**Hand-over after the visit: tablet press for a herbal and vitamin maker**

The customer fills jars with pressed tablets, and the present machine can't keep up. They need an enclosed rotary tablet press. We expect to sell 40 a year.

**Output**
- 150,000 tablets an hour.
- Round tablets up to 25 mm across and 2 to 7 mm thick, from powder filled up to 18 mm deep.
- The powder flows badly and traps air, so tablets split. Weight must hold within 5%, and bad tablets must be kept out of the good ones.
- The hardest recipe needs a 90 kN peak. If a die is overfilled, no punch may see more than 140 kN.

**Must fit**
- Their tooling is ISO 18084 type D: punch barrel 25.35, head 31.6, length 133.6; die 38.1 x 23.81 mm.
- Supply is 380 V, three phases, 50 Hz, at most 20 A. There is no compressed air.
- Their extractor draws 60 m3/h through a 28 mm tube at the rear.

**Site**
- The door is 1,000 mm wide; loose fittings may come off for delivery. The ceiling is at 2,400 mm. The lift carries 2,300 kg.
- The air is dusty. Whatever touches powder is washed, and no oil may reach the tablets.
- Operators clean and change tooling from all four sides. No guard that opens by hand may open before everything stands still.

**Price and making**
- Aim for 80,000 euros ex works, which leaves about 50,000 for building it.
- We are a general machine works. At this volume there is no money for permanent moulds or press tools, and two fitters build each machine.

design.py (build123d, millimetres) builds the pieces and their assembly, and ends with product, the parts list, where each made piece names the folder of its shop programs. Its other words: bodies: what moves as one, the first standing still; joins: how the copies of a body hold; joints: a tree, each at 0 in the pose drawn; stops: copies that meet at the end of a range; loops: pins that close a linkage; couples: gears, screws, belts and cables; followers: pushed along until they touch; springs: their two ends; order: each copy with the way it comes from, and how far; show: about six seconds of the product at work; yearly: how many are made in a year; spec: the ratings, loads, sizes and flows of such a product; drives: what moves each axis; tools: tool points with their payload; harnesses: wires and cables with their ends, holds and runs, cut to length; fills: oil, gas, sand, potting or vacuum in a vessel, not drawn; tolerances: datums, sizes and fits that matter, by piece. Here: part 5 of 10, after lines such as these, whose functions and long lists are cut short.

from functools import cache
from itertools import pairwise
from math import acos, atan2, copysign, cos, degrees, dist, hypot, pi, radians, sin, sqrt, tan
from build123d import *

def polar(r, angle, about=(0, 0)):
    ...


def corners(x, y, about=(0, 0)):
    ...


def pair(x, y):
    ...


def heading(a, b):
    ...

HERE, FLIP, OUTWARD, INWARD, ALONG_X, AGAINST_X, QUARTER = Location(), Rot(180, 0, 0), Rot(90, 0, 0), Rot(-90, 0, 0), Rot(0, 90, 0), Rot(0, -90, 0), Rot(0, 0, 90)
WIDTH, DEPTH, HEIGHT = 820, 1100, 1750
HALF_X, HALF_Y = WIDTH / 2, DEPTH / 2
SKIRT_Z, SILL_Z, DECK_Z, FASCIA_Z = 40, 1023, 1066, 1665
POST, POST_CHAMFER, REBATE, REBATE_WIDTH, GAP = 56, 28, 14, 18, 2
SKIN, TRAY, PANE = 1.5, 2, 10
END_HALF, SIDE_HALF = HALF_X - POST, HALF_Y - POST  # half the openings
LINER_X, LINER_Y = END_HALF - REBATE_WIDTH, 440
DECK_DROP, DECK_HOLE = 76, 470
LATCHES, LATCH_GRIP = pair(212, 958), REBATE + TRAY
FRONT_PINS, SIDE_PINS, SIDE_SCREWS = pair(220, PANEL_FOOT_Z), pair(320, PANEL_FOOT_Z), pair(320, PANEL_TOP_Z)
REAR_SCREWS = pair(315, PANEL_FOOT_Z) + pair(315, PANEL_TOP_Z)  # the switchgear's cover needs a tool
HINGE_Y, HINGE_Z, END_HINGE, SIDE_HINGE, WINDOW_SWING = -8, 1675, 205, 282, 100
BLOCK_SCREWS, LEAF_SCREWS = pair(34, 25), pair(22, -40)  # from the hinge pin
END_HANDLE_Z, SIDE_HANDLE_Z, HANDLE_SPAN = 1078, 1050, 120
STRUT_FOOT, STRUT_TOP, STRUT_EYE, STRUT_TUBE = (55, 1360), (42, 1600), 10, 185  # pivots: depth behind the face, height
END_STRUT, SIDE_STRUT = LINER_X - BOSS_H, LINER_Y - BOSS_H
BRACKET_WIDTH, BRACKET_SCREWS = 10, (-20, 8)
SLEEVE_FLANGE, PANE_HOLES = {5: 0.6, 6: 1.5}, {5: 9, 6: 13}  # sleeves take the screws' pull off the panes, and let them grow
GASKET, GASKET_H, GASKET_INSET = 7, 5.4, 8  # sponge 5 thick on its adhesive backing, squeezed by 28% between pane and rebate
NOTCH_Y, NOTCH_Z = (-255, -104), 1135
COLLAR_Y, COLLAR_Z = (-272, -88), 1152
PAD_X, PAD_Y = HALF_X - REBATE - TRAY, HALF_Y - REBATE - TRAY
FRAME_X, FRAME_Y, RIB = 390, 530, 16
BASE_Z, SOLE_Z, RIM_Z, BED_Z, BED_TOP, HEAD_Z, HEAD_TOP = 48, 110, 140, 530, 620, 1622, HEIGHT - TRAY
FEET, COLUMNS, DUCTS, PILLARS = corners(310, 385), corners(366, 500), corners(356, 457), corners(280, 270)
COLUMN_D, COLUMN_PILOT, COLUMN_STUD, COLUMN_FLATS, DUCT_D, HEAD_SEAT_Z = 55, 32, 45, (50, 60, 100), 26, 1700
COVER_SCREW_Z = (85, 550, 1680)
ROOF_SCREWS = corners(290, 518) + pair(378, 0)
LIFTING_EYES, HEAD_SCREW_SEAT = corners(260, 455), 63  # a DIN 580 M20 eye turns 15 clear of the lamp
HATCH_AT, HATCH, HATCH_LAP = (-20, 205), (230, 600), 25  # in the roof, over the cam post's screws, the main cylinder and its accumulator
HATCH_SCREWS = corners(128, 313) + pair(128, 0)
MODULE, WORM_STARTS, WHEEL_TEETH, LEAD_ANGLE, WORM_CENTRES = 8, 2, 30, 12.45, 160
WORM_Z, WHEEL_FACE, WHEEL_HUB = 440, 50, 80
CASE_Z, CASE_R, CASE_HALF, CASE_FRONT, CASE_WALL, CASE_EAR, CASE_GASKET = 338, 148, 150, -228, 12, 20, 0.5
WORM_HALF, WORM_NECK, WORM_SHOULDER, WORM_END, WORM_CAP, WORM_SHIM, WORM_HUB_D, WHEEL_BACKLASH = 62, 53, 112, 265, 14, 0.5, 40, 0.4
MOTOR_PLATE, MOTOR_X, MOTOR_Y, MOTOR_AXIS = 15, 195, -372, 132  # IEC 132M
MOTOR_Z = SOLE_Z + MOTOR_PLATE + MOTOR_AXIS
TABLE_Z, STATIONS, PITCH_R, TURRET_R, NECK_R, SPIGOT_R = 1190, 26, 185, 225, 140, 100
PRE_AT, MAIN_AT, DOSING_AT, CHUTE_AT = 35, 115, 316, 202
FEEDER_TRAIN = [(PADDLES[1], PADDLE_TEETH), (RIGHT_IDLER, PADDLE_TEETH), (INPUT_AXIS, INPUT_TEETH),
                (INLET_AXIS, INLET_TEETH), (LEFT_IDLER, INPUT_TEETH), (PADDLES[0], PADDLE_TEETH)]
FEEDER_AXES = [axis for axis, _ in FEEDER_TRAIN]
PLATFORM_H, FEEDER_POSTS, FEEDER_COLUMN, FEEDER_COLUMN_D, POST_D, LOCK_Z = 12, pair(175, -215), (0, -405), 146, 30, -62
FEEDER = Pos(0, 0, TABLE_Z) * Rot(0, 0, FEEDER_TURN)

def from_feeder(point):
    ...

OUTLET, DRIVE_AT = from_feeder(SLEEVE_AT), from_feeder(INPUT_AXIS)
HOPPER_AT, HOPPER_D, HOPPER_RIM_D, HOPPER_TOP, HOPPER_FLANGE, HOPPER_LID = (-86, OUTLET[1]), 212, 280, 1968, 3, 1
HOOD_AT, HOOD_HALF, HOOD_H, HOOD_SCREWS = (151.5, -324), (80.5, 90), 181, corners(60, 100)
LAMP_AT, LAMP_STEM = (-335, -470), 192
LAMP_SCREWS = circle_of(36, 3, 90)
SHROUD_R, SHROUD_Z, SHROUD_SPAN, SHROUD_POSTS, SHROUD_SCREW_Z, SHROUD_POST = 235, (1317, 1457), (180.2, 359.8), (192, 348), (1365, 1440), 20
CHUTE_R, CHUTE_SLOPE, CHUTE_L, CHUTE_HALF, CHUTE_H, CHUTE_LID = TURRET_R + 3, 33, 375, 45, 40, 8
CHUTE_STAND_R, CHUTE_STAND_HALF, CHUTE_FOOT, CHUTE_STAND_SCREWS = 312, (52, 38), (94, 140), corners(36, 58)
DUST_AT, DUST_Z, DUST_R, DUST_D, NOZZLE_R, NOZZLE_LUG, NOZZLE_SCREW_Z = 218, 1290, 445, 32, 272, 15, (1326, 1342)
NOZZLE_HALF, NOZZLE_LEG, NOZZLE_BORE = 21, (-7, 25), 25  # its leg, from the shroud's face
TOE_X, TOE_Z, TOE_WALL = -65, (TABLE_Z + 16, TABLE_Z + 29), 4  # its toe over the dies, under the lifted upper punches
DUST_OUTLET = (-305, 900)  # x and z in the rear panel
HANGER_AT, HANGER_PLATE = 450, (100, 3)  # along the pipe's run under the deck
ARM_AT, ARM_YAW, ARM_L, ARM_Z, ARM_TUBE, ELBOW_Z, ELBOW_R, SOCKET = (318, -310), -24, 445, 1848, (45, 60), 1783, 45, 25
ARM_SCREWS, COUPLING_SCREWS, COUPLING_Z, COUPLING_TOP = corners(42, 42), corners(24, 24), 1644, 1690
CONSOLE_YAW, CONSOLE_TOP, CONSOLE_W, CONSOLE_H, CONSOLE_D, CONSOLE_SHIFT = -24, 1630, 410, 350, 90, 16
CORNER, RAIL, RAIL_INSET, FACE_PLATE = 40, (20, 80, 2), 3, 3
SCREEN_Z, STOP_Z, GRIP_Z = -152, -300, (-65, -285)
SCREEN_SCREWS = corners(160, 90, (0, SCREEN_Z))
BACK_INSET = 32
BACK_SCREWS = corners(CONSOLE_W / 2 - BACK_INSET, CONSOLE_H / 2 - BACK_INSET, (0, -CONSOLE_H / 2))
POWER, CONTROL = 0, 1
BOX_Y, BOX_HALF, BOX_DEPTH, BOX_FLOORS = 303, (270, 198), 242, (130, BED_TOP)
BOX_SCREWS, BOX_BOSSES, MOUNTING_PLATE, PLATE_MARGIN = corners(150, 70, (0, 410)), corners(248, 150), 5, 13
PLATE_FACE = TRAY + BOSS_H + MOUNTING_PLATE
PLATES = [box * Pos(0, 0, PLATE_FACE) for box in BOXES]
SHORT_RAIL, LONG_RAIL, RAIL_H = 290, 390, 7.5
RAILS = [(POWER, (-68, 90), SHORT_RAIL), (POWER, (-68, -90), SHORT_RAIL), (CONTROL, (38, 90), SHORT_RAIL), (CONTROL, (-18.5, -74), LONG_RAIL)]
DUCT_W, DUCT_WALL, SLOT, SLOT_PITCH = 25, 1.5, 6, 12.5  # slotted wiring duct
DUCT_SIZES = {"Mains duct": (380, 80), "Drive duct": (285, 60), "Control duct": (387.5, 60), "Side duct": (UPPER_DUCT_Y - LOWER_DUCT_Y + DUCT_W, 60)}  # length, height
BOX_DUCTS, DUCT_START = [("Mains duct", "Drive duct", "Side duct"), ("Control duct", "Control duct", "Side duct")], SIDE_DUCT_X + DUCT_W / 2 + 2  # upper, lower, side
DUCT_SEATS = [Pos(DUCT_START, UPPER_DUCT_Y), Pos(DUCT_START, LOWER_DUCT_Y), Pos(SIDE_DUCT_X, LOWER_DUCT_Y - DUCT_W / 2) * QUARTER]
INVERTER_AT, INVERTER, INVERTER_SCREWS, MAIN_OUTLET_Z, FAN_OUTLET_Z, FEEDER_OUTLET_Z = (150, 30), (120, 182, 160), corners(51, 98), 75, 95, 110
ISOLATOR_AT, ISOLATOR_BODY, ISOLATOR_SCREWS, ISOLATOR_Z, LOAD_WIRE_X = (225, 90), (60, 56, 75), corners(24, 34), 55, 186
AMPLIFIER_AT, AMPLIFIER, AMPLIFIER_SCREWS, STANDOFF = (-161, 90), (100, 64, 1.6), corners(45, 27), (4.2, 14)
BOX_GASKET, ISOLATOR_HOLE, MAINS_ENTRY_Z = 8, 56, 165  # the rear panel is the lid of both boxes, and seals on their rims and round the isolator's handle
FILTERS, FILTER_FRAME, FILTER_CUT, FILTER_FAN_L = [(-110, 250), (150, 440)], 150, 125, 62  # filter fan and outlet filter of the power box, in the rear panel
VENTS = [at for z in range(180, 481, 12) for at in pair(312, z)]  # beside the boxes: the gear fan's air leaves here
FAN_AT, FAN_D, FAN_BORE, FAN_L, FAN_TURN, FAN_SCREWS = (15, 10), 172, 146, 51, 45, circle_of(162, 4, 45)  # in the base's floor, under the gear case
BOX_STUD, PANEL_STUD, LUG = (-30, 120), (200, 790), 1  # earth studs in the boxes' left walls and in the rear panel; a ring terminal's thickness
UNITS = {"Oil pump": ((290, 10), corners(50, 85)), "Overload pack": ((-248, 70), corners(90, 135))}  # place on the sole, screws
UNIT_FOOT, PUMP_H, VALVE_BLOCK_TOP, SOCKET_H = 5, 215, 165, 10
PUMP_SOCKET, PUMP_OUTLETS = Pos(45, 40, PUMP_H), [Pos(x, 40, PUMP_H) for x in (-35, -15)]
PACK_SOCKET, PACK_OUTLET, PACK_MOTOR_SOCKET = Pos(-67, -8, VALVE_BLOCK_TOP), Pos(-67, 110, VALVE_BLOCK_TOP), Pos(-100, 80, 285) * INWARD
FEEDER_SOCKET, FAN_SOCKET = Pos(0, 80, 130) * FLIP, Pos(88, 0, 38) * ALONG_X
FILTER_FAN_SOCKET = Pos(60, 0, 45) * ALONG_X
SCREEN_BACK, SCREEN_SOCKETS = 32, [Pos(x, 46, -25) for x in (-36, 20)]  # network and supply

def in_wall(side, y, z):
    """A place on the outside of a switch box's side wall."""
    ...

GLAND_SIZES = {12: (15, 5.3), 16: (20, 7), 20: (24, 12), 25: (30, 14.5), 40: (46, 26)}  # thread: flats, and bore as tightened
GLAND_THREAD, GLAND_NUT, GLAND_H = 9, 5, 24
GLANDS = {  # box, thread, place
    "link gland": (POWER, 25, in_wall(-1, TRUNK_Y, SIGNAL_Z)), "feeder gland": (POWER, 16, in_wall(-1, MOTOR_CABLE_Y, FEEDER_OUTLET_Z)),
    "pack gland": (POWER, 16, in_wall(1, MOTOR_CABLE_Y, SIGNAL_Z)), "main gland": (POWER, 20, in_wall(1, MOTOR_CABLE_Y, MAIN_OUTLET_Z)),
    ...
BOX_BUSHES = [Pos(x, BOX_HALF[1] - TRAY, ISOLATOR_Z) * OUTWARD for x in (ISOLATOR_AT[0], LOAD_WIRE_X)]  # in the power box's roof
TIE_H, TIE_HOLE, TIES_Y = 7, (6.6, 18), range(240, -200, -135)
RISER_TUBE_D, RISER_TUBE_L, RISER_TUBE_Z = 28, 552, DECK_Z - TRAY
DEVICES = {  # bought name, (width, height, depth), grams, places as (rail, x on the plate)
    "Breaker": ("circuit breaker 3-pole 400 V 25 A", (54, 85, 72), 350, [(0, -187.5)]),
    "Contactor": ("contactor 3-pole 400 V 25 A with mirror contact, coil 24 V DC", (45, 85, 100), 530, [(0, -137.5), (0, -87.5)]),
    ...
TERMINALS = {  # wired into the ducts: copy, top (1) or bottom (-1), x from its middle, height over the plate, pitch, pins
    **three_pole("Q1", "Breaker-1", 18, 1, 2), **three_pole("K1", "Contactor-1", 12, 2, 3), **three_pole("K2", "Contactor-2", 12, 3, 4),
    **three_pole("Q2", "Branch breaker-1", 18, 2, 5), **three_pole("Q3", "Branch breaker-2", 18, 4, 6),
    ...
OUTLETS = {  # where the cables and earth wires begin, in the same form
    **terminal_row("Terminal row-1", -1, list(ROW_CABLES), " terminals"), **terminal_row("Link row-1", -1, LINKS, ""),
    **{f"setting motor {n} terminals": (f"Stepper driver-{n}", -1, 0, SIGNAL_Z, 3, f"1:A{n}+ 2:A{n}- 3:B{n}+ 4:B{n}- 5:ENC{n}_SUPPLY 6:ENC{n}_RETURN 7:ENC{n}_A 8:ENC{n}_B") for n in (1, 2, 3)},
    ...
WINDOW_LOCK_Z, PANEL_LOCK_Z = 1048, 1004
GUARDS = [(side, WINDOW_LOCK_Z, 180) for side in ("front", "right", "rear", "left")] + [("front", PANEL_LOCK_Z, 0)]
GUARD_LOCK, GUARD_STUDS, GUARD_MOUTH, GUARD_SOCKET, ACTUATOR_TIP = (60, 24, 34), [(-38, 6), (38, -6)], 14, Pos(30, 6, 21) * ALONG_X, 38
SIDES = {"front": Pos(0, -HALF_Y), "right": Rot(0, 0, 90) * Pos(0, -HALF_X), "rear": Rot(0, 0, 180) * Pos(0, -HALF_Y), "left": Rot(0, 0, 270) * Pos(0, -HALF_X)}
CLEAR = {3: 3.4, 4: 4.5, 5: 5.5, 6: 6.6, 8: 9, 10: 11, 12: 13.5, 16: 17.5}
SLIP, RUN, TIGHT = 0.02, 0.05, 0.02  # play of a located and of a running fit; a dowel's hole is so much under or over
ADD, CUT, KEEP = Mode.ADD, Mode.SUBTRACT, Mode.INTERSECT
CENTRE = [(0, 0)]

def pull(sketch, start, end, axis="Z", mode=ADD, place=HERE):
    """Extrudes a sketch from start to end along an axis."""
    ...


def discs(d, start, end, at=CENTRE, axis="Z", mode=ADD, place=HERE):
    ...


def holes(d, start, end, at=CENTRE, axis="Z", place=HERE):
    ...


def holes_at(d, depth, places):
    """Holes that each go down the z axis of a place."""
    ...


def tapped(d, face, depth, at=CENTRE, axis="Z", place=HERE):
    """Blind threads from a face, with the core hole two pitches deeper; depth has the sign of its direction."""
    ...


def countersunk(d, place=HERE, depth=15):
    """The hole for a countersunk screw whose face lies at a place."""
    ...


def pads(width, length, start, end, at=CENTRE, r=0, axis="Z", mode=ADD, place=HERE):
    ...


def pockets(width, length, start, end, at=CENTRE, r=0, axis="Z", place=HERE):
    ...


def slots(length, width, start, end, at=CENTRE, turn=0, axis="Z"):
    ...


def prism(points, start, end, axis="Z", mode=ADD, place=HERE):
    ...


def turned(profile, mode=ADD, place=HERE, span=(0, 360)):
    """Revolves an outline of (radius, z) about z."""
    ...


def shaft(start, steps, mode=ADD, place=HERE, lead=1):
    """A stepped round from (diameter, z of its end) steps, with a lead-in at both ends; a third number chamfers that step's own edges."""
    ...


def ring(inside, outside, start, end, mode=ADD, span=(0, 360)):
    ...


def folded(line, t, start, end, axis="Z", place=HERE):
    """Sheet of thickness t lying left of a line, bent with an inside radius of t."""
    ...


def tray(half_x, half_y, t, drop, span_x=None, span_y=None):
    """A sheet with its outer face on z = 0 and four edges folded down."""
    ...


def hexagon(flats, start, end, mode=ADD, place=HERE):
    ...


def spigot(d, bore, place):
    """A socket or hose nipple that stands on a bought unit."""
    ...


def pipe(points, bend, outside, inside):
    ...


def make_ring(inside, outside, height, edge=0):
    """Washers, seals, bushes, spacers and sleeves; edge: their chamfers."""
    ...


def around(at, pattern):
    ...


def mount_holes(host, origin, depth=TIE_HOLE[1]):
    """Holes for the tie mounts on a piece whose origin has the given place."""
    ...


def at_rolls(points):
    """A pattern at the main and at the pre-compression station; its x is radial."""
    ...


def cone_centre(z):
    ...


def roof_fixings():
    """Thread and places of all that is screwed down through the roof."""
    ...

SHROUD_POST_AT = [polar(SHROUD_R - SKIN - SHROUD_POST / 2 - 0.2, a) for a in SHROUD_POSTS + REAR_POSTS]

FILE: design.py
def make_dust_nozzle():
    """Its back lies on the upper shroud at x = 0. Leg and toe are open underneath, over the dies and the table's rim."""
    depth, (inner, outer), (foot, toe) = NOZZLE_R - SHROUD_R, NOZZLE_LEG, (z - DUST_Z for z in TOE_Z)
    middle = (inner + outer) / 2
    with BuildPart() as nozzle:
        prism([(TOE_X, foot), (outer, foot), (outer, -24, 6.5), (depth, -24), (depth, 24), (NOZZLE_LUG, 24, 4.5), (NOZZLE_LUG, 60), (0, 60), (0, 24, 6.5), (inner, 17),
               (inner, toe, 6.5), (TOE_X, toe)], -NOZZLE_HALF, NOZZLE_HALF, "Y")
        pockets(outer - TOE_X - 6, NOZZLE_BORE + 5, foot, toe - TOE_WALL, [((outer + TOE_X) / 2, 0)], 7)
        holes(NOZZLE_BORE, foot, 0, [(middle, 0)])
        holes(DUST_D - 5, middle - NOZZLE_BORE / 2 - 0.5, depth, axis="X")
        holes(DUST_D - 1, depth - 15, depth, axis="X")
        holes(CLEAR[6], 0, NOZZLE_LUG, [(0, z - DUST_Z) for z in NOZZLE_SCREW_Z], "X")
    return nozzle.part


def make_dust_hose():
    with BuildPart() as hose:
        run = DUST_R - NOZZLE_R
        pipe([(-15, 0, 0), (35, 0, 0), (run, 0, -125), (run, 0, DECK_Z - DUST_Z + 2)], 70, DUST_D, DUST_D - 5)
    return hose.part


def dust_pipe_path():
    """From its stub on the deck to the extractor's port at the rear."""
    x, y = polar(DUST_R, DUST_AT)
    across, down = DUST_OUTLET[0] - x, DUST_OUTLET[1] - DECK_Z
    return [(0, 0, 25), (0, 0, down), (across, 360 - y, down), (across, HALF_Y - y, down)]


DUST_PIPE = dust_pipe_path(), 70, DUST_D - 4, DUST_D - 7
HANGER = Pos(*polar(DUST_R, DUST_AT), DECK_Z - TRAY) * Rot(0, 0, heading(*DUST_PIPE[0][1:3])) * Pos(HANGER_AT, 0)


def make_dust_pipe():
    with BuildPart() as tube:
        pipe(*DUST_PIPE)
    return tube.part


def make_pipe_hanger():
    with BuildPart() as hanger:
        pads(*HANGER_PLATE, DUST_OUTLET[1] + DUST_PIPE[2] / 2 - DECK_Z + TRAY, 0)
    return hanger.part


# Skin

@cache
def make_corner_cover():
    """The cabinet's sharp corner is the origin; the cover lies toward -x and -y."""
    half = [(-REBATE, -POST - REBATE_WIDTH), (-REBATE, -POST), (0, -POST), (0, -POST_CHAMFER)]
    screws = [(-POST - REBATE_WIDTH / 2, z - SKIRT_Z) for z in COVER_SCREW_Z]
    with BuildPart() as cover:
        folded(half + [(y, x) for x, y in reversed(half)], TRAY, 0, HEAD_TOP - SKIRT_Z)
        for axis in "XY":
            holes(CLEAR[5], -REBATE - TRAY, -REBATE, screws, axis)
    return cover.part


@cache
def make_cover_foot():
    """Shuts a corner cover's lower end against fingers."""
    half = [(TRAY - POST, TRAY - POST, 8), (-TRAY, TRAY - POST, 3), (-TRAY, -POST_CHAMFER - TRAY * tan(pi / 8), 3)]
    with BuildPart() as foot:
        prism(half + [(y, x, r) for x, y, r in half[:0:-1]], 0, SKIN)
    return foot.part


@cache
def make_post_liner():
    """Closes a corner post toward the chamber; its inner corner is the origin, halfway up."""
    x, half = HALF_X - REBATE - LINER_X, (HEAD_Z - SKIN - DECK_Z) / 2
    with BuildPart() as liner:
        folded([(0, PAD_Y - LINER_Y - 4), (0, 0), (x, 0), (x, SIDE_HALF - REBATE_WIDTH - LINER_Y - 0.5)], TRAY, -half, half)
    return liner.part


def make_deck():
    with BuildPart() as deck:
        tray(HALF_X - REBATE, HALF_Y - REBATE, TRAY, DECK_DROP, LINER_X - 0.5, SIDE_HALF - REBATE_WIDTH - 0.5)
        holes(DECK_HOLE, -TRAY, 0)
        holes(COLUMN_D + 1, -TRAY, 0, COLUMNS)
        pockets(40, 56, -TRAY, 0, corners(COLUMNS[0][0] + 20, COLUMNS[0][1] + 8))
        holes(RISER_TUBE_D, -TRAY, 0, DUCTS)
        holes(CLEAR[8], -TRAY, 0, PILLARS)
        holes(POST_D + 1, -TRAY, 0, [from_feeder(p) for p in FEEDER_POSTS])
        holes(FEEDER_COLUMN_D + 1, -TRAY, 0, [from_feeder(FEEDER_COLUMN)])
        holes(DUST_D - 4, -TRAY, 0, [polar(DUST_R, DUST_AT)])
        holes(CLEAR[6], -TRAY, 0, CHUTE_STAND_SCREWS, place=Rot(0, 0, CHUTE_AT) * Pos(CHUTE_STAND_R, 0))
        pockets(12, COLLAR_Y[1] - COLLAR_Y[0], -DECK_DROP, 0, [(REBATE - HALF_X, sum(COLLAR_Y) / 2)])
        pockets(100, 2 * CHUTE_HALF + 3, -TRAY, 0, [(459, 0)], place=Rot(0, 0, CHUTE_AT))  # the chute dips through the edge
        holes(CLEAR[6], -HALF_X, HALF_X, [(y, z - DECK_Z) for y, z in SIDE_SCREWS], "X")
        holes(CLEAR[6], FRAME_Y, HALF_Y, [(x, z - DECK_Z) for x, z in REAR_SCREWS[2:]], "Y")
        pockets(2 * BOX_HALF[0] + 6, 20, -DECK_DROP, BOX_FLOORS[CONTROL] + 2 * BOX_HALF[1] + GAP - DECK_Z, [(0, HALF_Y - REBATE)])  # the control box reaches through
        for side, z, _ in GUARDS:
            for d, places in ((4, GUARD_STUDS), (GUARD_MOUTH, CENTRE)):
                holes(d, REBATE, REBATE + TRAY, places, place=Pos(0, 0, z - DECK_Z) * SIDES[side] * INWARD)
    return deck.part


def make_ceiling():
    """Its underside is z = 0; the edges are folded up behind the windows' gaskets."""
    with BuildPart() as ceiling:
        tray(HALF_X - REBATE, HALF_Y - REBATE, SKIN, FASCIA_Z - HEAD_Z + SKIN, LINER_X - 0.5, SIDE_HALF - REBATE_WIDTH - 0.5)
        mirror(about=Plane.XY, mode=Mode.REPLACE)
        holes(COLUMN_D + 1, 0, SKIN, COLUMNS)
        pockets(40, 56, 0, SKIN, corners(COLUMNS[0][0] + 20, COLUMNS[0][1] + 8))
        pockets(32, 60, 0, SKIN, corners(DUCTS[0][0], DUCTS[0][1] + 14), 15)  # wider than the head's ducts, so that no cable meets the edge
        holes(182, 0, SKIN)
        holes(174, 0, SKIN, at_rolls(CENTRE))
        holes(158, 0, SKIN, [cone_centre(HEAD_Z)])
        holes(30, 0, SKIN, [DRIVE_AT])
        holes(CLEAR[12], 0, SKIN, SHROUD_POST_AT)
        holes(CLEAR[6], 0, SKIN, ROOF_SCREWS)
    return ceiling.part


def make_roof():
    ear = [(END_HALF + 1.5, SIDE_HALF + 1.5), (HALF_X, SIDE_HALF + 1.5), (HALF_X, HALF_Y - POST_CHAMFER), (HALF_X - POST_CHAMFER, HALF_Y), (END_HALF + 1.5, HALF_Y)]
    with BuildPart() as roof:
        tray(HALF_X, HALF_Y, TRAY, HEIGHT - FASCIA_Z, END_HALF - 0.5, SIDE_HALF - 0.5)
        for i, j in corners(1, 1):
            prism([(i * x, j * y) for x, y in ear], -TRAY, 0)
            prism([(i * x, j * y) for x, y in (ear[2], (HALF_X, HALF_Y), ear[3])], -TRAY, 0, mode=CUT)
        holes(HOPPER_D + 4, -TRAY, 0, [HOPPER_AT])
        pockets(150, 170, -TRAY, 0, [HOOD_AT], 5)
        pockets(*HATCH, -TRAY, 0, [HATCH_AT], 10)
        holes(16, -TRAY, 0, [LAMP_AT])
        holes(CLEAR[4], -TRAY, 0, LAMP_SCREWS, place=Pos(*LAMP_AT))
        for axis, half, hinge in (("Y", HALF_Y, END_HINGE), ("X", HALF_X, SIDE_HINGE)):
            holes(CLEAR[6], -half, half, [(side * hinge + x, HINGE_Z + z - HEIGHT) for side in (-1, 1) for x, z in BLOCK_SCREWS], axis)
        holes(40, -TRAY, 0, [ARM_AT])
        holes(22, -TRAY, 0, LIFTING_EYES)
        for d, places in roof_fixings():
            holes(CLEAR[d], -TRAY, 0, places)
    return roof.part


def make_roof_hatch():
    with BuildPart() as hatch:
        pads(HATCH[0] + 2 * HATCH_LAP, HATCH[1] + 2 * HATCH_LAP, 0, TRAY, r=12)
        holes(CLEAR[6], 0, TRAY, HATCH_SCREWS)
    return hatch.part


@cache
def make_eye_plug():
    """Shuts the thread for a lifting eye."""
    with BuildPart() as plug:
        shaft(-22, [(20, 0), (28, 2)])
        hexagon(8, -6, 2, CUT)
    return plug.part


PANEL_Z = (SKIRT_Z + SILL_Z - GAP) / 2


@cache
def make_panel(kind):
    """The outer face is z = 0 and y is up."""
    def from_floor(points):
        return [(x, z - PANEL_Z) for x, z in points]
    with BuildPart() as panel:
        tray((SIDE_HALF if kind == "side" else END_HALF) - GAP, PANEL_Z - SKIRT_Z, SKIN, REBATE)
        if kind == "front":
            holes(22.5, -SKIN, 0, from_floor(LATCHES))
            holes(5, -SKIN, 0, from_floor([(0, PANEL_LOCK_Z)]))  # flush stud for the lock's actuator
        if kind == "side":  # screws
            holes(CLEAR[6], -SKIN, 0, from_floor(SIDE_SCREWS))
        if kind == "rear":  # screws, vents, filters, main switch, dust port and earth stud
            holes(CLEAR[6], -SKIN, 0, from_floor(REAR_SCREWS))
            slots(60, 6, -SKIN, 0, from_floor(VENTS))
            pockets(FILTER_CUT, FILTER_CUT, -SKIN, 0, from_floor(FILTERS), 1)
            holes(ISOLATOR_HOLE, -SKIN, 0, from_floor([(ISOLATOR_AT[0], BOX_FLOORS[1] + BOX_HALF[1] + ISOLATOR_AT[1])]))
            holes(42, -SKIN, 0, from_floor([(-DUST_OUTLET[0], DUST_OUTLET[1])]))
            holes(6, -SKIN, 0, from_floor([PANEL_STUD]))
    return panel.part


@cache
def make_panel_pin():
    with BuildPart() as pin:
        shaft(0, [(18, 2), (8, 35)], lead=0.5)
    return pin.part


@cache
def make_latch_body():
    """The panel's face is z = 0."""
    with BuildPart() as body:
        shaft(-LATCH_GRIP, [(22, 0), (28, 5)])
        holes(12.1, -LATCH_GRIP, 5)
        ring(12, 19, -LATCH_GRIP, -12, CUT, (-15, 105))  # quarter-turn stop
    return body.part


@cache
def make_latch_wing():
    with BuildPart() as wing:
        shaft(-LATCH_GRIP, [(12, 5.05), (20, 22)], lead=0.5)
        prism([(-7, 30, 5), (-11, 0, 20), (-7, -30, 5), (7, -30, 5), (11, 0, 20), (7, 30, 5)], 20, 34)
        ring(11, 18, -15, -12.5, span=(-15, 15))
        pads(8, 8, -LATCH_GRIP - 3.5, -LATCH_GRIP, r=1)
        holes(6, -LATCH_GRIP - 4, -8)
    return wing.part


@cache
def make_latch_cam():
    """Turns up behind the deck's edge."""
    with BuildPart() as cam:
        pads(18, 54, -4, 0, [(0, 17)], 4)
        pockets(8, 8, -4, 0, r=1)
        for side in (-1, 1):  # lead-ins
            prism([(side * 4, 0), (side * 10, 0), (side * 10, -2)], 24, 44, "Y", CUT)
    return cam.part


PANES = {"end": (END_HALF, END_HINGE, END_STRUT, END_HANDLE_Z), **dict.fromkeys(("right", "left"), (SIDE_HALF, SIDE_HINGE, SIDE_STRUT, SIDE_HANDLE_Z))}


@cache
def make_pane(kind):
    """The outer face is y = 0 and the sill z = 0."""
    (half, hinge, strut, handle_z), notched = PANES[kind], kind == "left"
    low, high = GAP, FASCIA_Z - 3 - SILL_Z
    with BuildPart() as pane:
        pads(2 * (half - GAP), high - low, 0, PANE, [(0, (low + high) / 2)], 6, "Y")
        if notched:
            pockets(NOTCH_Y[1] - NOTCH_Y[0], 2 * (NOTCH_Z - SILL_Z), 0, PANE, [(-sum(NOTCH_Y) / 2, 0)], 10, "Y")
        holes(PANE_HOLES[6], 0, PANE, [(side * hinge + x, HINGE_Z + z - SILL_Z) for side in (-1, 1) for x, z in LEAF_SCREWS] + pair(HANDLE_SPAN / 2, handle_z - SILL_Z), "Y")
        holes(PANE_HOLES[5], 0, PANE, [p for z in BRACKET_SCREWS for p in pair(strut + BRACKET_WIDTH / 2, STRUT_TOP[1] + z - SILL_Z)] + [(0, WINDOW_LOCK_Z - SILL_Z)], "Y")
    return pane.part


@cache
def make_pane_sleeve(screw):
    """Its flange's face is z = 0. The M6 heads, which face the frame, are sunk into it."""
    flange = SLEEVE_FLANGE[screw]
    with BuildPart() as sleeve:
        shaft(-flange - PANE, [(PANE_HOLES[screw] - 0.6, -flange), (PANE_HOLES[screw] + 5, 0)], lead=0.1)
        holes(CLEAR[screw], -flange - PANE, 0)
        if screw == 6:
            countersunk(screw)
    return sleeve.part


@cache
def make_gasket(kind):
    half, notched = PANES[kind][0], kind == "left"
    low, high = GASKET_INSET, FASCIA_Z - 1 - GASKET_INSET - SILL_Z
    notch = [(-sum(NOTCH_Y) / 2, 0)]
    with BuildPart() as gasket:
        with BuildSketch(mode=Mode.PRIVATE) as opening:
            with Locations((0, (low + high) / 2)):
                RectangleRounded(2 * (half - GASKET_INSET - GASKET), high - low - 2 * GASKET, 20 - GASKET)
            if notched:
                with Locations(*notch):
                    RectangleRounded(NOTCH_Y[1] - NOTCH_Y[0] + 8 + 2 * GASKET, 2 * (NOTCH_Z - SILL_Z + GASKET) + 8, 14 + GASKET, mode=CUT)
        pads(2 * (half - GASKET_INSET), high - low, 0, GASKET_H, [(0, (low + high) / 2)], 20, "Y")
        pull(opening.sketch, 0, GASKET_H, "Y", CUT)
        if notched:
            pockets(NOTCH_Y[1] - NOTCH_Y[0] + 8, 2 * (NOTCH_Z - SILL_Z) + 8, 0, GASKET_H, notch, 14, "Y")
    return gasket.part


@cache
def make_hinge_block():
    """The pin's axis is x."""
    with BuildPart() as block:
        prism([(-7, -7, 6.9), (-HINGE_Y, -7), (-HINGE_Y, 39), (-7, 39, 1.5)], -46, 46, "X")
        pockets(44.2, 60, -7, -HINGE_Y, [(0, -6)], 3.5, "Y")
        holes(6 - TIGHT, -46, 46, axis="X")
        tapped(6, -HINGE_Y, -10, BLOCK_SCREWS, "Y")
    return block.part


@cache
def make_hinge_leaf():
    """Its shoulders meet the block's face when the window is fully open."""
    shoulder = round((7 - 6 * cos(radians(WINDOW_SWING))) / sin(radians(WINDOW_SWING)), 2)
    with BuildPart() as leaf:
        prism([(-44, -shoulder), (-36, -57, 4), (36, -57, 4), (44, -shoulder)], -6, -HINGE_Y, "Y")
        pads(44, 17, -6, 6, [(0, -8.5)], axis="Y")
        discs(12, -22, 22, axis="X")
        holes(6.1, -22, 22, axis="X")
        tapped(6, -HINGE_Y, -11, LEAF_SCREWS, "Y")
    return leaf.part


@cache
def make_window_handle():
    half = HANDLE_SPAN / 2
    with BuildPart() as handle:
        prism([(-half - 10, 0), (-half - 10, -38, 20), (half + 10, -38, 20), (half + 10, 0), (half - 8, 0), (half - 8, -26, 8), (8 - half, -26, 8), (8 - half, 0)], -11, 11)
        fillet([e for e in handle.edges() if abs(e.center().Z) > 10 and e.center().Y < -1], 4)
        holes(6, -17, 0, pair(half, 0), "Y")
    return handle.part


@cache
def make_strut_bracket():
    """The strut's pivot is the x axis."""
    back = PANE - STRUT_TOP[0]
    with BuildPart() as bracket:
        prism([(back, -27), (back + 14, -27), (10, -8, 6), (10, 15, 6), (back, 15)], -BRACKET_WIDTH / 2, BRACKET_WIDTH / 2, "X")
        holes(6, -BRACKET_WIDTH, BRACKET_WIDTH, axis="X")
        tapped(5, back, 11, [(0, z) for z in BRACKET_SCREWS], "Y")
    return bracket.part


@cache
def make_shoulder_screw():
    with BuildPart() as screw:
        shaft(-STRUT_EYE - 9.5, [(6, -STRUT_EYE), (8, 0), (13, 5.5)], lead=0.5)
        hexagon(4, 2.5, 5.5, CUT)
    return screw.part


def strut_length(swing):
    pin = (HINGE_Y, HINGE_Z)
    return dist(STRUT_FOOT, polar(dist(pin, STRUT_TOP), heading(pin, STRUT_TOP) - swing, pin))


def strut_eye():
    discs(16, 0.1 - STRUT_EYE / 2, STRUT_EYE / 2 - 0.1, axis="X")
    holes(8.1, -STRUT_EYE, STRUT_EYE, axis="X")


@cache
def make_strut_tube():
    with BuildPart() as tube:
        shaft(5, [(8, 14), (18, STRUT_TUBE)])
        holes(15.1, 20, STRUT_TUBE - 8)
        holes(8.1, 20, STRUT_TUBE)
        strut_eye()
    return tube.part


@cache
def make_strut_rod():
    piston = STRUT_TUBE - 8 - strut_length(WINDOW_SWING)
    with BuildPart() as rod:
        shaft(piston - 10, [(15, piston), (8, -5)], lead=0.5)
        strut_eye()
    return rod.part


# Arm and console

def make_arm_foot():
    neck = ELBOW_Z - HEIGHT
    with BuildPart() as foot:
        pads(104, 104, 0, 10, r=10)
        shaft(0, [(70, neck), (52, neck + 10), (60, neck + 18)], lead=0.5)
        ring(50, 72, neck + 10, neck + 18, span=(170, 190))  # swing stop
        holes(38, 0, neck + 18)
        holes(CLEAR[8], 0, 10, ARM_SCREWS)
    return foot.part


ARM_SWING, CONSOLE_SWING = (-20, 45), (-90, 90)
ARM_FLUTE = (2, 0.8)  # two run along each broad face of the tubes: width, depth
ARM_TUBE_L, DROP_TUBE_L, ARM_WALL = ARM_L - 2 * (ELBOW_R + 4 - SOCKET), ELBOW_Z - COUPLING_TOP + 2 * SOCKET, 3
ELBOW_HALF, COUPLING_HALF, ARM_PIN = 32, 31, 7  # a screw pins each tube so far behind its socket's mouth
ARM_PIN_X, ARM_CLAMP = ELBOW_R + 4 - ARM_PIN, 17  # a set screw beside each clamps the tube in its socket
SOCKET_PLAY = 0.6  # the set screws push each tube against its socket's front wall
TUBE_SOCKET, SOCKET_REAR = tuple(side + SOCKET_PLAY for side in ARM_TUBE), ARM_TUBE[0] / 2 + SOCKET_PLAY
LEVEL_SOCKET = [(ARM_PIN_X, z) for z in (0, ARM_CLAMP)]
DROP_SOCKET = [(-x, ARM_PIN + ELBOW_Z - ARM_Z) for x in (0, ARM_CLAMP)]
COUPLING_SOCKET = [(x, COUPLING_TOP - COUPLING_Z - ARM_PIN) for x in (0, ARM_CLAMP)]


def elbow(drop, rear):
    """A cast elbow: the level tube leaves along +x at z = 0, the upright leg ends at -drop."""
    with BuildPart(mode=Mode.PRIVATE) as bend:
        prism([(-ELBOW_R + 3, -drop), (ELBOW_R, -drop), (ELBOW_R, 38), (-ELBOW_R + 3, 38, 72)], -30, 30, "Y")
        fillet([e for e in bend.edges() if abs(e.center().Y) > 29 and e.center().X < ELBOW_R - 1 and e.center().Z > 1 - drop], 12)
    add(bend.part)
    for side in (-1, 1):  # a sunk quarter-round panel in each cheek
        prism([(-22, -28, 3), (28, -28, 3), (28, 19, 3), (-22, 19, 42)], side * 28.5, side * 30, "Y", CUT)
    pads(2 * ELBOW_HALF, 80, ELBOW_R - 10, ELBOW_R + 4, r=8, axis="X")
    pockets(*TUBE_SOCKET, ELBOW_R + 4 - SOCKET, ELBOW_R + 4, [(rear * SOCKET_PLAY / 2, 0)], 5, "X")
    holes(34, -10, ELBOW_R, axis="X")
    holes(38, -drop, 0)
    holes(8, 0, rear * ELBOW_HALF, LEVEL_SOCKET, "Y")


def make_swivel_elbow():
    drop = ARM_Z - ELBOW_Z
    with BuildPart() as swivel:
        turned([(0, -drop), (ELBOW_R + 1, -drop), (ELBOW_R + 1, 22 - drop, 6), (28, 34 - drop), (0, 34 - drop)])
        elbow(drop - 8, 1)
        holes(52.1, -drop, 10 - drop)
        holes(60.2, 9.9 - drop, 18.1 - drop)
        ring(50, 73, 9.9 - drop, 18.1 - drop, CUT, (170 - ARM_SWING[1] - ARM_YAW, 190 - ARM_SWING[0] - ARM_YAW))
    return swivel.part


def make_end_elbow():
    drop = ARM_Z - ELBOW_Z
    with BuildPart() as end:
        pads(2 * ELBOW_R, 2 * ELBOW_HALF, -drop, 2 * ARM_PIN - drop, r=8)
        elbow(drop, -1)
        pockets(*TUBE_SOCKET[::-1], -drop, SOCKET - drop, [(0, -SOCKET_PLAY / 2)], 5)
        holes(8, -ELBOW_HALF, 0, DROP_SOCKET, "Y")
    return end.part


def make_arm_tube(length):
    with BuildPart() as tube:
        pads(*ARM_TUBE[::-1], 0, length, r=5)
        pockets(ARM_TUBE[1] - 2 * ARM_WALL, ARM_TUBE[0] - 2 * ARM_WALL, 0, length, r=2)
        pockets(ARM_FLUTE[0], 2 * ARM_FLUTE[1], 0, length, corners(ARM_TUBE[1] / 6, ARM_TUBE[0] / 2))
        holes(8.1, 0, ARM_TUBE[0], [(0, SOCKET - ARM_PIN), (0, length - SOCKET + ARM_PIN)], "Y")
    return tube.part


def make_coupling():
    top = COUPLING_TOP - COUPLING_Z
    with BuildPart() as coupling:
        pads(70, 2 * COUPLING_HALF, 18, top, r=9)
        discs(68, 0, 18)
        pockets(*TUBE_SOCKET[::-1], top - SOCKET, top, [(0, SOCKET_PLAY / 2)], 5)
        holes(40.1, 0, top)
        holes(48.2, 7.9, 15.1)
        ring(40, 59, 7.9, 15.1, CUT, (170 + CONSOLE_SWING[0], 190 + CONSOLE_SWING[1]))
        holes(8, 0, COUPLING_HALF, COUPLING_SOCKET, "Y")
        holes(6, -35, 0, [(0, 4)], "Y")
    return coupling.part


def make_coupling_flange():
    """The console's top is z = 0."""
    neck = COUPLING_Z - CONSOLE_TOP
    with BuildPart() as flange:
        shaft(-RAIL_INSET, [(84, neck - 5), (68, neck), (40, neck + 8), (48, neck + 15)], lead=0.5)
        ring(40, 58, neck + 8, neck + 15, span=(170, 190))
        holes(30, -RAIL_INSET, neck + 15)
        holes(6, -RAIL_INSET, neck - 3, COUPLING_SCREWS)
    return flange.part


def make_clamp_lever():
    with BuildPart() as lever:
        shaft(-16, [(6, 0), (16, 22)], lead=0.5)
        prism([(0, -5), (42, -4, 3), (42, 4, 3), (0, 5)], 14, 22)
    return lever.part


@cache
def make_console_corner():
    """Its outer corner is the origin; it reaches along +x and +y, and z is the console's depth."""
    thick, deep, wall = RAIL
    middle, half, edge = RAIL_INSET + thick / 2, CONSOLE_D / 2, RAIL_INSET + thick
    with BuildPart() as corner:
        prism([(0, 0, 10), (CORNER, 0), (CORNER, CORNER), (0, CORNER)], -half, half)
        pads(20, thick - 2 * wall + 0.04, wall - deep / 2, deep / 2 - wall, [(CORNER + 10, middle)])
        pads(thick - 2 * wall + 0.04, 20, wall - deep / 2, deep / 2 - wall, [(middle, CORNER + 10)])
        for side in (-1, 1):  # seats of the front and back plates
            pockets(40, 40, side * (deep / 2 - FACE_PLATE), side * half, [(edge + 20, edge + 20)], 4)
            tapped(4, side * (deep / 2 - FACE_PLATE), -side * 11, [(BACK_INSET, BACK_INSET)])
    return corner.part


@cache
def make_console_rail(kind):
    """Box tube along x, centred."""
    thick, deep, wall = RAIL
    half = (CONSOLE_W if kind in ("top", "bottom") else CONSOLE_H) / 2 - CORNER
    with BuildPart() as rail:
        pads(deep, thick, -half, half, r=2, axis="X")
        pockets(deep - 2 * wall, thick - 2 * wall, -half, half, axis="X")
        if kind == "top":
            holes(30, -thick, thick, [(-CONSOLE_SHIFT, 0)])
            for d, end in ((CLEAR[6], thick), (11, -thick)):  # the heads pass the inner wall
                holes(d, 0, end, COUPLING_SCREWS, place=Pos(-CONSOLE_SHIFT, 0))
        if kind == "handle":
            for d, end in ((CLEAR[6], -thick), (11, thick)):
                holes(d, 0, end, pair((GRIP_Z[0] - GRIP_Z[1]) / 2, 0))
    return rail.part


def make_console_plate(front):
    edge = RAIL_INSET + RAIL[0] + 0.2
    with BuildPart() as plate:
        pads(CONSOLE_W - 2 * edge, CONSOLE_H - 2 * edge, 0, FACE_PLATE, [(0, -CONSOLE_H / 2)], 4, "Y")
        holes(CLEAR[4], 0, FACE_PLATE, BACK_SCREWS, "Y")
        if front:
            pockets(310, 221, 0, FACE_PLATE, [(0, SCREEN_Z)], 1, "Y")
            holes(22.5, 0, FACE_PLATE, [(0, STOP_Z)], "Y")
            holes(CLEAR[4], 0, FACE_PLATE, SCREEN_SCREWS, "Y")
    return plate.part


def make_touch_panel():
    with BuildPart() as panel:
        pads(330, 241, -6, 0, r=3, axis="Y")
        pads(308, 219, 0, SCREEN_BACK, r=3, axis="Y")
        pads(220, 80, SCREEN_BACK, 58, [(0, SCREEN_SOCKETS[0].position.Z - 40)], 3, "Y")
        for place, width in zip(SCREEN_SOCKETS, (12, 16)):  # RJ45, and header 5.08
            pockets(width, 9, -2, 0, place=place)
        pockets(295, 210, -6, -5, [(0, 12)], 2, "Y")
        pockets(264, 165, -5, -4, axis="Y")
        pockets(275, 176, -4, -1.5, axis="Y")
        holes(4, -5.5, 0, [(x, z - SCREEN_Z) for x, z in SCREEN_SCREWS], "Y")
    return panel.part


def make_touch_screen():
    with BuildPart() as screen:
        pads(272, 173, -4, -2, axis="Y")
    return screen.part


def make_stop_body():
    with BuildPart() as body:
        shaft(-16, [(22, 0), (54, 2), (29, 14)], lead=0.5)
        shaft(2, [(20.1, 10), (16.1, 14)], CUT, lead=0.1)
    return body.part


def make_stop_button():
    with BuildPart() as button:
        turned([(0, 6), (10, 6), (10, 10), (8, 10), (8, 19), (20, 19), (20, 31, 6), (0, 33)])
    return button.part


def make_stop_contacts():
    with BuildPart() as block:
        discs(30, -15, 0)
        pads(30, 36, -45, -15, r=2)
        holes(22, -14, 0)
    return block.part


def make_console_handle():
    """Its feet stand on x = 0."""
    half = (GRIP_Z[0] - GRIP_Z[1]) / 2
    with BuildPart() as handle:
        shaft(-half - 12, [(16, half + 12)], place=Pos(-52, 0), lead=2)
        pads(18, 16, -58, 0, [(0, -half), (0, half)], 4, "X")
        holes(6, -14, 0, [(0, -half), (0, half)], "X")
    return handle.part


# Switch boxes (z points from a box's back toward the rear panel, y is up) and service units

def make_switch_box(which):
    plate, (half_x, half_y) = Pos(0, 0, PLATE_FACE), BOX_HALF
    openings = [(d + 0.3, place) for box, d, place in GLANDS.values() if box == which] + [(6, in_wall(1, *BOX_STUD))]
    with BuildPart() as box:
        tray(*BOX_HALF, TRAY, BOX_DEPTH)
        pads(TRAY, 2 * (half_y - TRAY - 0.2), -BOX_DEPTH, -2.5 * TRAY, pair(half_x - TRAY / 2, 0))  # the walls meet for the corner welds
        pads(2 * (half_x - TRAY - 0.2), TRAY, -BOX_DEPTH, -2.5 * TRAY, [(0, side * (half_y - TRAY / 2)) for side in (-1, 1)])
        mirror(about=Plane.XY, mode=Mode.REPLACE)
        holes(CLEAR[8], -BOX_HALF[1], TRAY - BOX_HALF[1], [(x, y - BOX_Y) for x, y in BOX_SCREWS], "Y")
        for d, place in openings + [(DUCT_D, place) for place in BOX_BUSHES if which == POWER]:
            holes(d, -TRAY, 0, place=plate * place)
    return box.part


@cache
def make_box_gasket():
    """Squeezed by a third between the rear panel and a box's rim."""
    width, height = (2 * half + 2 * GAP for half in BOX_HALF)
    with BuildPart() as gasket:
        pads(width, height, 0, GASKET_H, r=3)
        pockets(width - 2 * BOX_GASKET, height - 2 * BOX_GASKET, 0, GASKET_H, r=3)
    return gasket.part


def make_isolator_gasket():
    return make_ring(ISOLATOR_HOLE, ISOLATOR_HOLE + 2 * GASKET, GASKET_H)


def make_filter(fan):
    """A louvred filter mat that snaps into the rear panel, whose face is z = 0; z points inward."""
    body, clip = FILTER_CUT - 0.4, FILTER_CUT / 2
    with BuildPart() as unit:
        pads(FILTER_FRAME, FILTER_FRAME, -6, 0, r=5)
        pads(body, body, 0, 24, r=2)
        pockets(FILTER_CUT - 5, 5, -6, -2, [(0, y) for y in range(-55, 56, 10)])
        for turn in (0, 90, 180, 270):
            prism([(clip - 1, SKIN), (clip + 0.6, SKIN), (clip - 1, 10)], -10, 10, "Y", place=Rot(0, 0, turn))
        if fan:
            pads(120, 120, 24, FILTER_FAN_L, r=6)
            ring(50, 114, 28, FILTER_FAN_L, CUT)
            pads(18, 18, -14, 0, r=2, place=FILTER_FAN_SOCKET)
            pockets(6, 10, -9, 0, place=FILTER_FAN_SOCKET)  # Mini-Fit header
    return unit.part


def duct_screws(name):
    return [(40, 0), (DUCT_SIZES[name][0] - 40, 0)]


def rail_screws(length):
    return pair(length / 2 - 15, 0)


def plate_screws(box):
    """The screws of a plate's rails, and those of its ducts."""
    return ([p for on, at, length in RAILS if on == box for p in around(at, rail_screws(length))],
            [tuple((place * Pos(*p)).position)[:2] for name, place in zip(BOX_DUCTS[box], DUCT_SEATS) for p in duct_screws(name)])


def make_mounting_plate(box):
    unit = around(INVERTER_AT, INVERTER_SCREWS) if box == POWER else around(ISOLATOR_AT, ISOLATOR_SCREWS)
    with BuildPart() as plate:
        pads(2 * (BOX_HALF[0] - PLATE_MARGIN), 2 * (BOX_HALF[1] - PLATE_MARGIN), 0, MOUNTING_PLATE, r=5)
        holes(CLEAR[6], 0, MOUNTING_PLATE, BOX_BOSSES)
        holes(5, 0, MOUNTING_PLATE, sum(plate_screws(box), unit))
        if box == CONTROL:
            holes(STANDOFF[0], 0, MOUNTING_PLATE, around(AMPLIFIER_AT, AMPLIFIER_SCREWS))
        mount_holes(("Power plate-1", "Control plate-1")[box], PLATES[box] * Pos(0, 0, -MOUNTING_PLATE))
    return plate.part


def both_halves(half):
    return half + [(-y, z) for y, z in reversed(half)]


@cache
def make_din_rail(length):
    with BuildPart() as rail:
        prism(both_halves([(13.5, 0), (13.5, RAIL_H - 1), (17.5, RAIL_H - 1), (17.5, RAIL_H), (12.5, RAIL_H), (12.5, 1)]), -length / 2, length / 2, "X")  # rail 35 x 7.5
        holes(CLEAR[5], 0, 1, rail_screws(length))
    return rail.part


@cache
def make_duct(name):
    """It begins at x = 0. Fingers are broken out where another duct meets it, and where a thick bundle enters."""
    width, wall, (length, height) = DUCT_W, DUCT_WALL, DUCT_SIZES[name]
    half, first = width / 2, SLOT_PITCH + -DUCT_START % SLOT_PITCH
    with BuildPart() as duct:
        prism(both_halves([(half, 0), (half, height - 3), (half + 0.5, height - 3), (half, height), (half - wall, height), (half - wall, wall)]), 0, length, "X")
        pockets(SLOT, 2 * width, 10, height, [(first + SLOT_PITCH * k, 0) for k in range(int(length / SLOT_PITCH) - 1)])
        holes(CLEAR[5], 0, wall, duct_screws(name))
        if name == "Side duct":
            pockets(2 * width + 2, width, wall, height, [(0, -half), (length, -half)])
        if name == "Mains duct":
            pockets(2 * SLOT_PITCH, width, 10, height, [(on_plate(row).X - DUCT_START, -half) for row in ("K1 line", "Q3 line", "main inverter line")])
    return duct.part


@cache
def make_duct_cover(name):
    half, (length, height) = DUCT_W / 2, DUCT_SIZES[name]
    hook = [(half + 0.55, height), (half + 0.55, height - 3), (half + 0.1, height - 3), (half + 0.55, height - 6), (half + 1.6, height - 6), (half + 1.6, height + 1.2)]
    with BuildPart() as cover:
        prism(both_halves(hook), 0, length, "X")
    return cover.part


def terminal_face(copy, z):
    """How far from a device's middle its terminals lie, at a height over the plate."""
    name = copy.split("-")[0]
    if name not in DEVICES:
        return (INVERTER if name == "Main inverter" else ISOLATOR_BODY)[1] / 2
    _, height, depth = DEVICES[name][1]
    return height / 2 if z - RAIL_H < 0.7 * depth else 0.3 * height


def terminal_seat(copy, side, x, z):
    """The middle of a row of terminals, from the device's middle on the plate; the wires leave along z."""
    return Pos(x, side * terminal_face(copy, z), z) * Rot(-side * 90, 0, 0)

def on_plate(row, box=POWER):
    """The middle of a row of terminals, in a mounting plate's frame."""
    copy, *seat, _, _ = TERMINALS[row]
    return (PLATES[box].inverse() * SEATS[copy] * terminal_seat(copy, *seat)).position


def spaced(pitch, count):
    return [(pitch * (k - (count - 1) / 2), 0) for k in range(count)]


def wire_entries(name, base=0):
    entries = {}
    for copy, *seat, pitch, pins in (TERMINALS | OUTLETS).values():
        if copy == f"{name}-1":
            entries.setdefault(pitch, []).extend(on_top(spaced(pitch, len(pins.split())), 0, Pos(0, 0, -base) * terminal_seat(copy, *seat)))
    for pitch, places in entries.items():
        holes_at(min(0.8 * pitch, 7), 3, places)


@cache
def make_device(name):
    """Its foot clips over the rail, whose top is z = 0."""
    width, height, depth = DEVICES[name][1]
    half = [(17.5, 0), (17.5, -1), (17, -1), (17.5, -4), (height / 2, -4), (height / 2, 0.7 * depth), (0.3 * height, 0.7 * depth), (0.3 * height, depth - 4)]
    with BuildPart() as device:
        prism(both_halves(half), -width / 2, width / 2, "X")
        wire_entries(name, RAIL_H)
        if name == "Controller":
            pockets(12, 9, -2, 0, place=(SEATS["Controller-1"] * Pos(0, 0, RAIL_H)).inverse() * NETWORK_SOCKET)  # RJ45
    return device.part


def make_main_inverter():
    width, height, depth = INVERTER
    with BuildPart() as inverter:
        pads(width, height + 28, 0, UNIT_FOOT, r=4)
        pads(width, height, UNIT_FOOT, depth, r=6)
        pads(66, 80, depth, depth + 6, [(0, 35)], 4)
        holes(CLEAR[5], 0, UNIT_FOOT, INVERTER_SCREWS)
        wire_entries("Main inverter")
    return inverter.part


ISOLATOR_FACE = HALF_Y - BOX_Y - PLATE_FACE


def make_isolator():
    width, height, depth = ISOLATOR_BODY
    with BuildPart() as isolator:
        pads(width, 80, 0, UNIT_FOOT, r=3)
        pads(width, height, UNIT_FOOT, depth, r=3)
        shaft(depth - 1, [(24, ISOLATOR_FACE - 24), (66, ISOLATOR_FACE - 14)])
        ring(ISOLATOR_HOLE + 4, 66, ISOLATOR_FACE - 16, BOX_DEPTH - PLATE_FACE)
        holes(10.1, ISOLATOR_FACE - 50, ISOLATOR_FACE)
        ring(30, 44, ISOLATOR_FACE - 19, ISOLATOR_FACE, CUT, (-10, 100))
        holes(CLEAR[5], 0, UNIT_FOOT, ISOLATOR_SCREWS)
        wire_entries("Isolator")
    return isolator.part


def make_isolator_handle():
    """The rear panel's face is z = 0."""
    with BuildPart() as handle:
        shaft(-49.9, [(10, -14), (50, -10)], lead=0.5)
        pads(12, 50, -10, 6, r=4)
        ring(32, 42, -18, -14, span=(-10, 10))
    return handle.part


def make_amplifier():
    with BuildPart() as board:
        pads(*AMPLIFIER[:2], 0, AMPLIFIER[2])
        holes(3.2, 0, AMPLIFIER[2], AMPLIFIER_SCREWS)
    return board.part


def make_fan():
    """It blows room air up at the gear case, through a finger guard; the blades are flat."""
    r, bore = FAN_D / 2, FAN_BORE / 2
    with BuildPart() as fan:
        turned([(bore, 0), (r, 0), (r, UNIT_FOOT), (bore + 3, UNIT_FOOT), (bore + 3, FAN_L), (bore, FAN_L)])
        discs(66, 4, FAN_L)
        for turn in (45, 135):
            pads(FAN_BORE + 4, 5, FAN_L - 6, FAN_L, place=Rot(0, 0, turn))
        for d in range(78, FAN_BORE - 8, 16):
            ring(d, d + 4, FAN_L - 2, FAN_L)
        for turn in range(0, 360, 72):
            pads(44, 44, -0.75, 0.75, [(47, 0)], 5, place=Rot(0, 0, turn) * Pos(0, 0, FAN_L / 2) * Rot(35, 0, 0))
        pads(18, 18, -14, 0, r=2, place=FAN_SOCKET)
        pockets(6, 10, -9, 0, place=FAN_SOCKET)  # Mini-Fit header
        holes(CLEAR[4], 0, UNIT_FOOT, FAN_SCREWS)
    return fan.part


@cache
def make_guard_lock():
    width, height, depth = GUARD_LOCK
    with BuildPart() as lock:
        pads(width + 30, height, 0, UNIT_FOOT, r=2)
        pads(width, height, UNIT_FOOT, depth, r=2)
        discs(8, 0, SOCKET_H, place=GUARD_SOCKET)  # M8 socket
        holes(GUARD_MOUTH, 0, depth - 8)
        holes(CLEAR[4], 0, UNIT_FOOT, GUARD_STUDS)
    return lock.part


@cache
def make_actuator(behind):
    """The coded bolt that a guard lock holds. It stands on the back of a pane or panel, whose face is z = 0."""
    with BuildPart() as actuator:
        turned([(0, behind), (9, behind), (9, behind + 1.5), (4.5, behind + 1.5), (4.5, ACTUATOR_TIP - 14), (3, ACTUATOR_TIP - 12), (3, ACTUATOR_TIP - 7),
                (4.5, ACTUATOR_TIP - 7), (4.5, ACTUATOR_TIP - 5), (2, ACTUATOR_TIP), (0, ACTUATOR_TIP)])
        holes(5, behind, behind + 11)
    return actuator.part


def make_oil_pump():
    with BuildPart() as pump:
        pads(125, 195, 0, UNIT_FOOT, r=8)
        pads(120, 145, UNIT_FOOT, 140, r=12)  # reservoir
        pads(125, 150, 140, PUMP_H, r=6)
        spigot(12, 8, PUMP_SOCKET)  # M12 socket
        for outlet in PUMP_OUTLETS:
            spigot(10, 4, outlet)  # metering valve with push-in 4
        holes(CLEAR[8], 0, UNIT_FOOT, UNITS["Oil pump"][1])
    return pump.part


def make_overload_pack():
    with BuildPart() as pack:
        pads(205, 295, 0, UNIT_FOOT, r=8)
        pads(180, 245, UNIT_FOOT, 125, r=10)  # tank
        pads(110, 240, 125, VALVE_BLOCK_TOP, [(-25, 0)], 4)  # valve block
        turned([(0, 0), (55, 0), (55, 175, 15), (0, 175)], place=Pos(-25, 55, VALVE_BLOCK_TOP))  # motor
        pads(44, 55, -50, 0, [(8, 0)], 4, place=PACK_MOTOR_SOCKET)  # terminal box
        for socket in (PACK_SOCKET, PACK_MOTOR_SOCKET):
            spigot(12, 8, socket)  # M12 sockets
        spigot(14, 6, PACK_OUTLET)  # 8L
        holes(CLEAR[8], 0, UNIT_FOOT, UNITS["Overload pack"][1])
    return pack.part


@cache
def make_gland(d):
    flats, bore = GLAND_SIZES[d]
    with BuildPart() as gland:
        shaft(-GLAND_THREAD, [(d, 10), (flats - 1, GLAND_H)], lead=1)
        for start, end in ((0, 4), (10, GLAND_H - 5)):
            hexagon(flats, start, end)
        holes(bore, -GLAND_THREAD, GLAND_H)
    return gland.part


@cache
def make_riser_tube():
    """Leads the cables and hoses through a corner post, from the deck to the head."""
    with BuildPart() as tube:
        ring(DUCT_D, RISER_TUBE_D, 0, RISER_TUBE_L)
    return tube.part


@cache
def make_riser_bush():
    with BuildPart() as bush:
        shaft(-12, [(DUCT_D + 0.6, 0), (RISER_TUBE_D + 1, 2)], lead=0.6)
        shaft(-12, [(DUCT_D - 4, 2)], CUT)
    return bush.part


@cache
def make_snap_bush():
    with BuildPart() as bush:
        shaft(-TRAY - 2, [(DUCT_D + 1, -TRAY), (DUCT_D, 0), (DUCT_D + 3, 1.5)], lead=0.6)
        shaft(-TRAY - 2, [(GLAND_SIZES[25][1], 1.5)], CUT, lead=0.6)  # the membrane, as pierced
    return bush.part


@cache
def make_tie_mount(foot):
    """A bridge for a cable tie, on a stem, an adhesive pad or a band round a column."""
    with BuildPart() as mount:
        pads(15, 12, 0, TIE_H, r=2)
        pockets(6, 20, TIE_H - 4.5, TIE_H - 2)
        if foot == "stem":
            shaft(-10, [(TIE_HOLE[0] + 0.05, 1)])  # the fins, as they lie folded in the hole
        elif foot == "pad":
            pads(22, 22, 0, 1.5, r=2)
        else:
            discs(COLUMN_D + 1, -6, 6, [(0, -COLUMN_D / 2)], "X")
            holes(COLUMN_D, -8, 8, [(0, -COLUMN_D / 2)], "X")
    return mount.part


# Places

def on_top(points, z, place=HERE):
    return [place * Pos(x, y, z) for x, y in points]


def beneath(points, z, place=HERE):
    return [p * FLIP for p in on_top(points, z, place)]


def on_wall(points, y, way, places):
    return [place * Pos(x, y, z) * way for place in places for x, z in points]


def on_pitch(angle, z):
    return Rot(0, 0, angle) * Pos(PITCH_R, 0, z)


def gear_places():
    """Each feeder gear, turned so that it meshes with the one before."""
    phases = [0]
    for (a, teeth_a), (b, teeth_b) in zip(FEEDER_TRAIN, FEEDER_TRAIN[1:]):
        way = heading(a, b)
        phases.append(way + 180 + 180 / teeth_b - (phases[-1] - way) * teeth_a / teeth_b)
    return [FEEDER * Pos(*axis) * Rot(0, 0, phase) for axis, phase in zip(FEEDER_AXES, phases)]


TABLE = Pos(0, 0, TABLE_Z)
WORM = Pos(0, -WORM_CENTRES, WORM_Z) * ALONG_X
WORM_ENDS = [WORM, WORM * FLIP]
CAPS = [end * Pos(0, 0, CASE_HALF + WORM_SHIM) for end in WORM_ENDS]
MOTOR = Pos(0, MOTOR_Y, MOTOR_Z) * ALONG_X
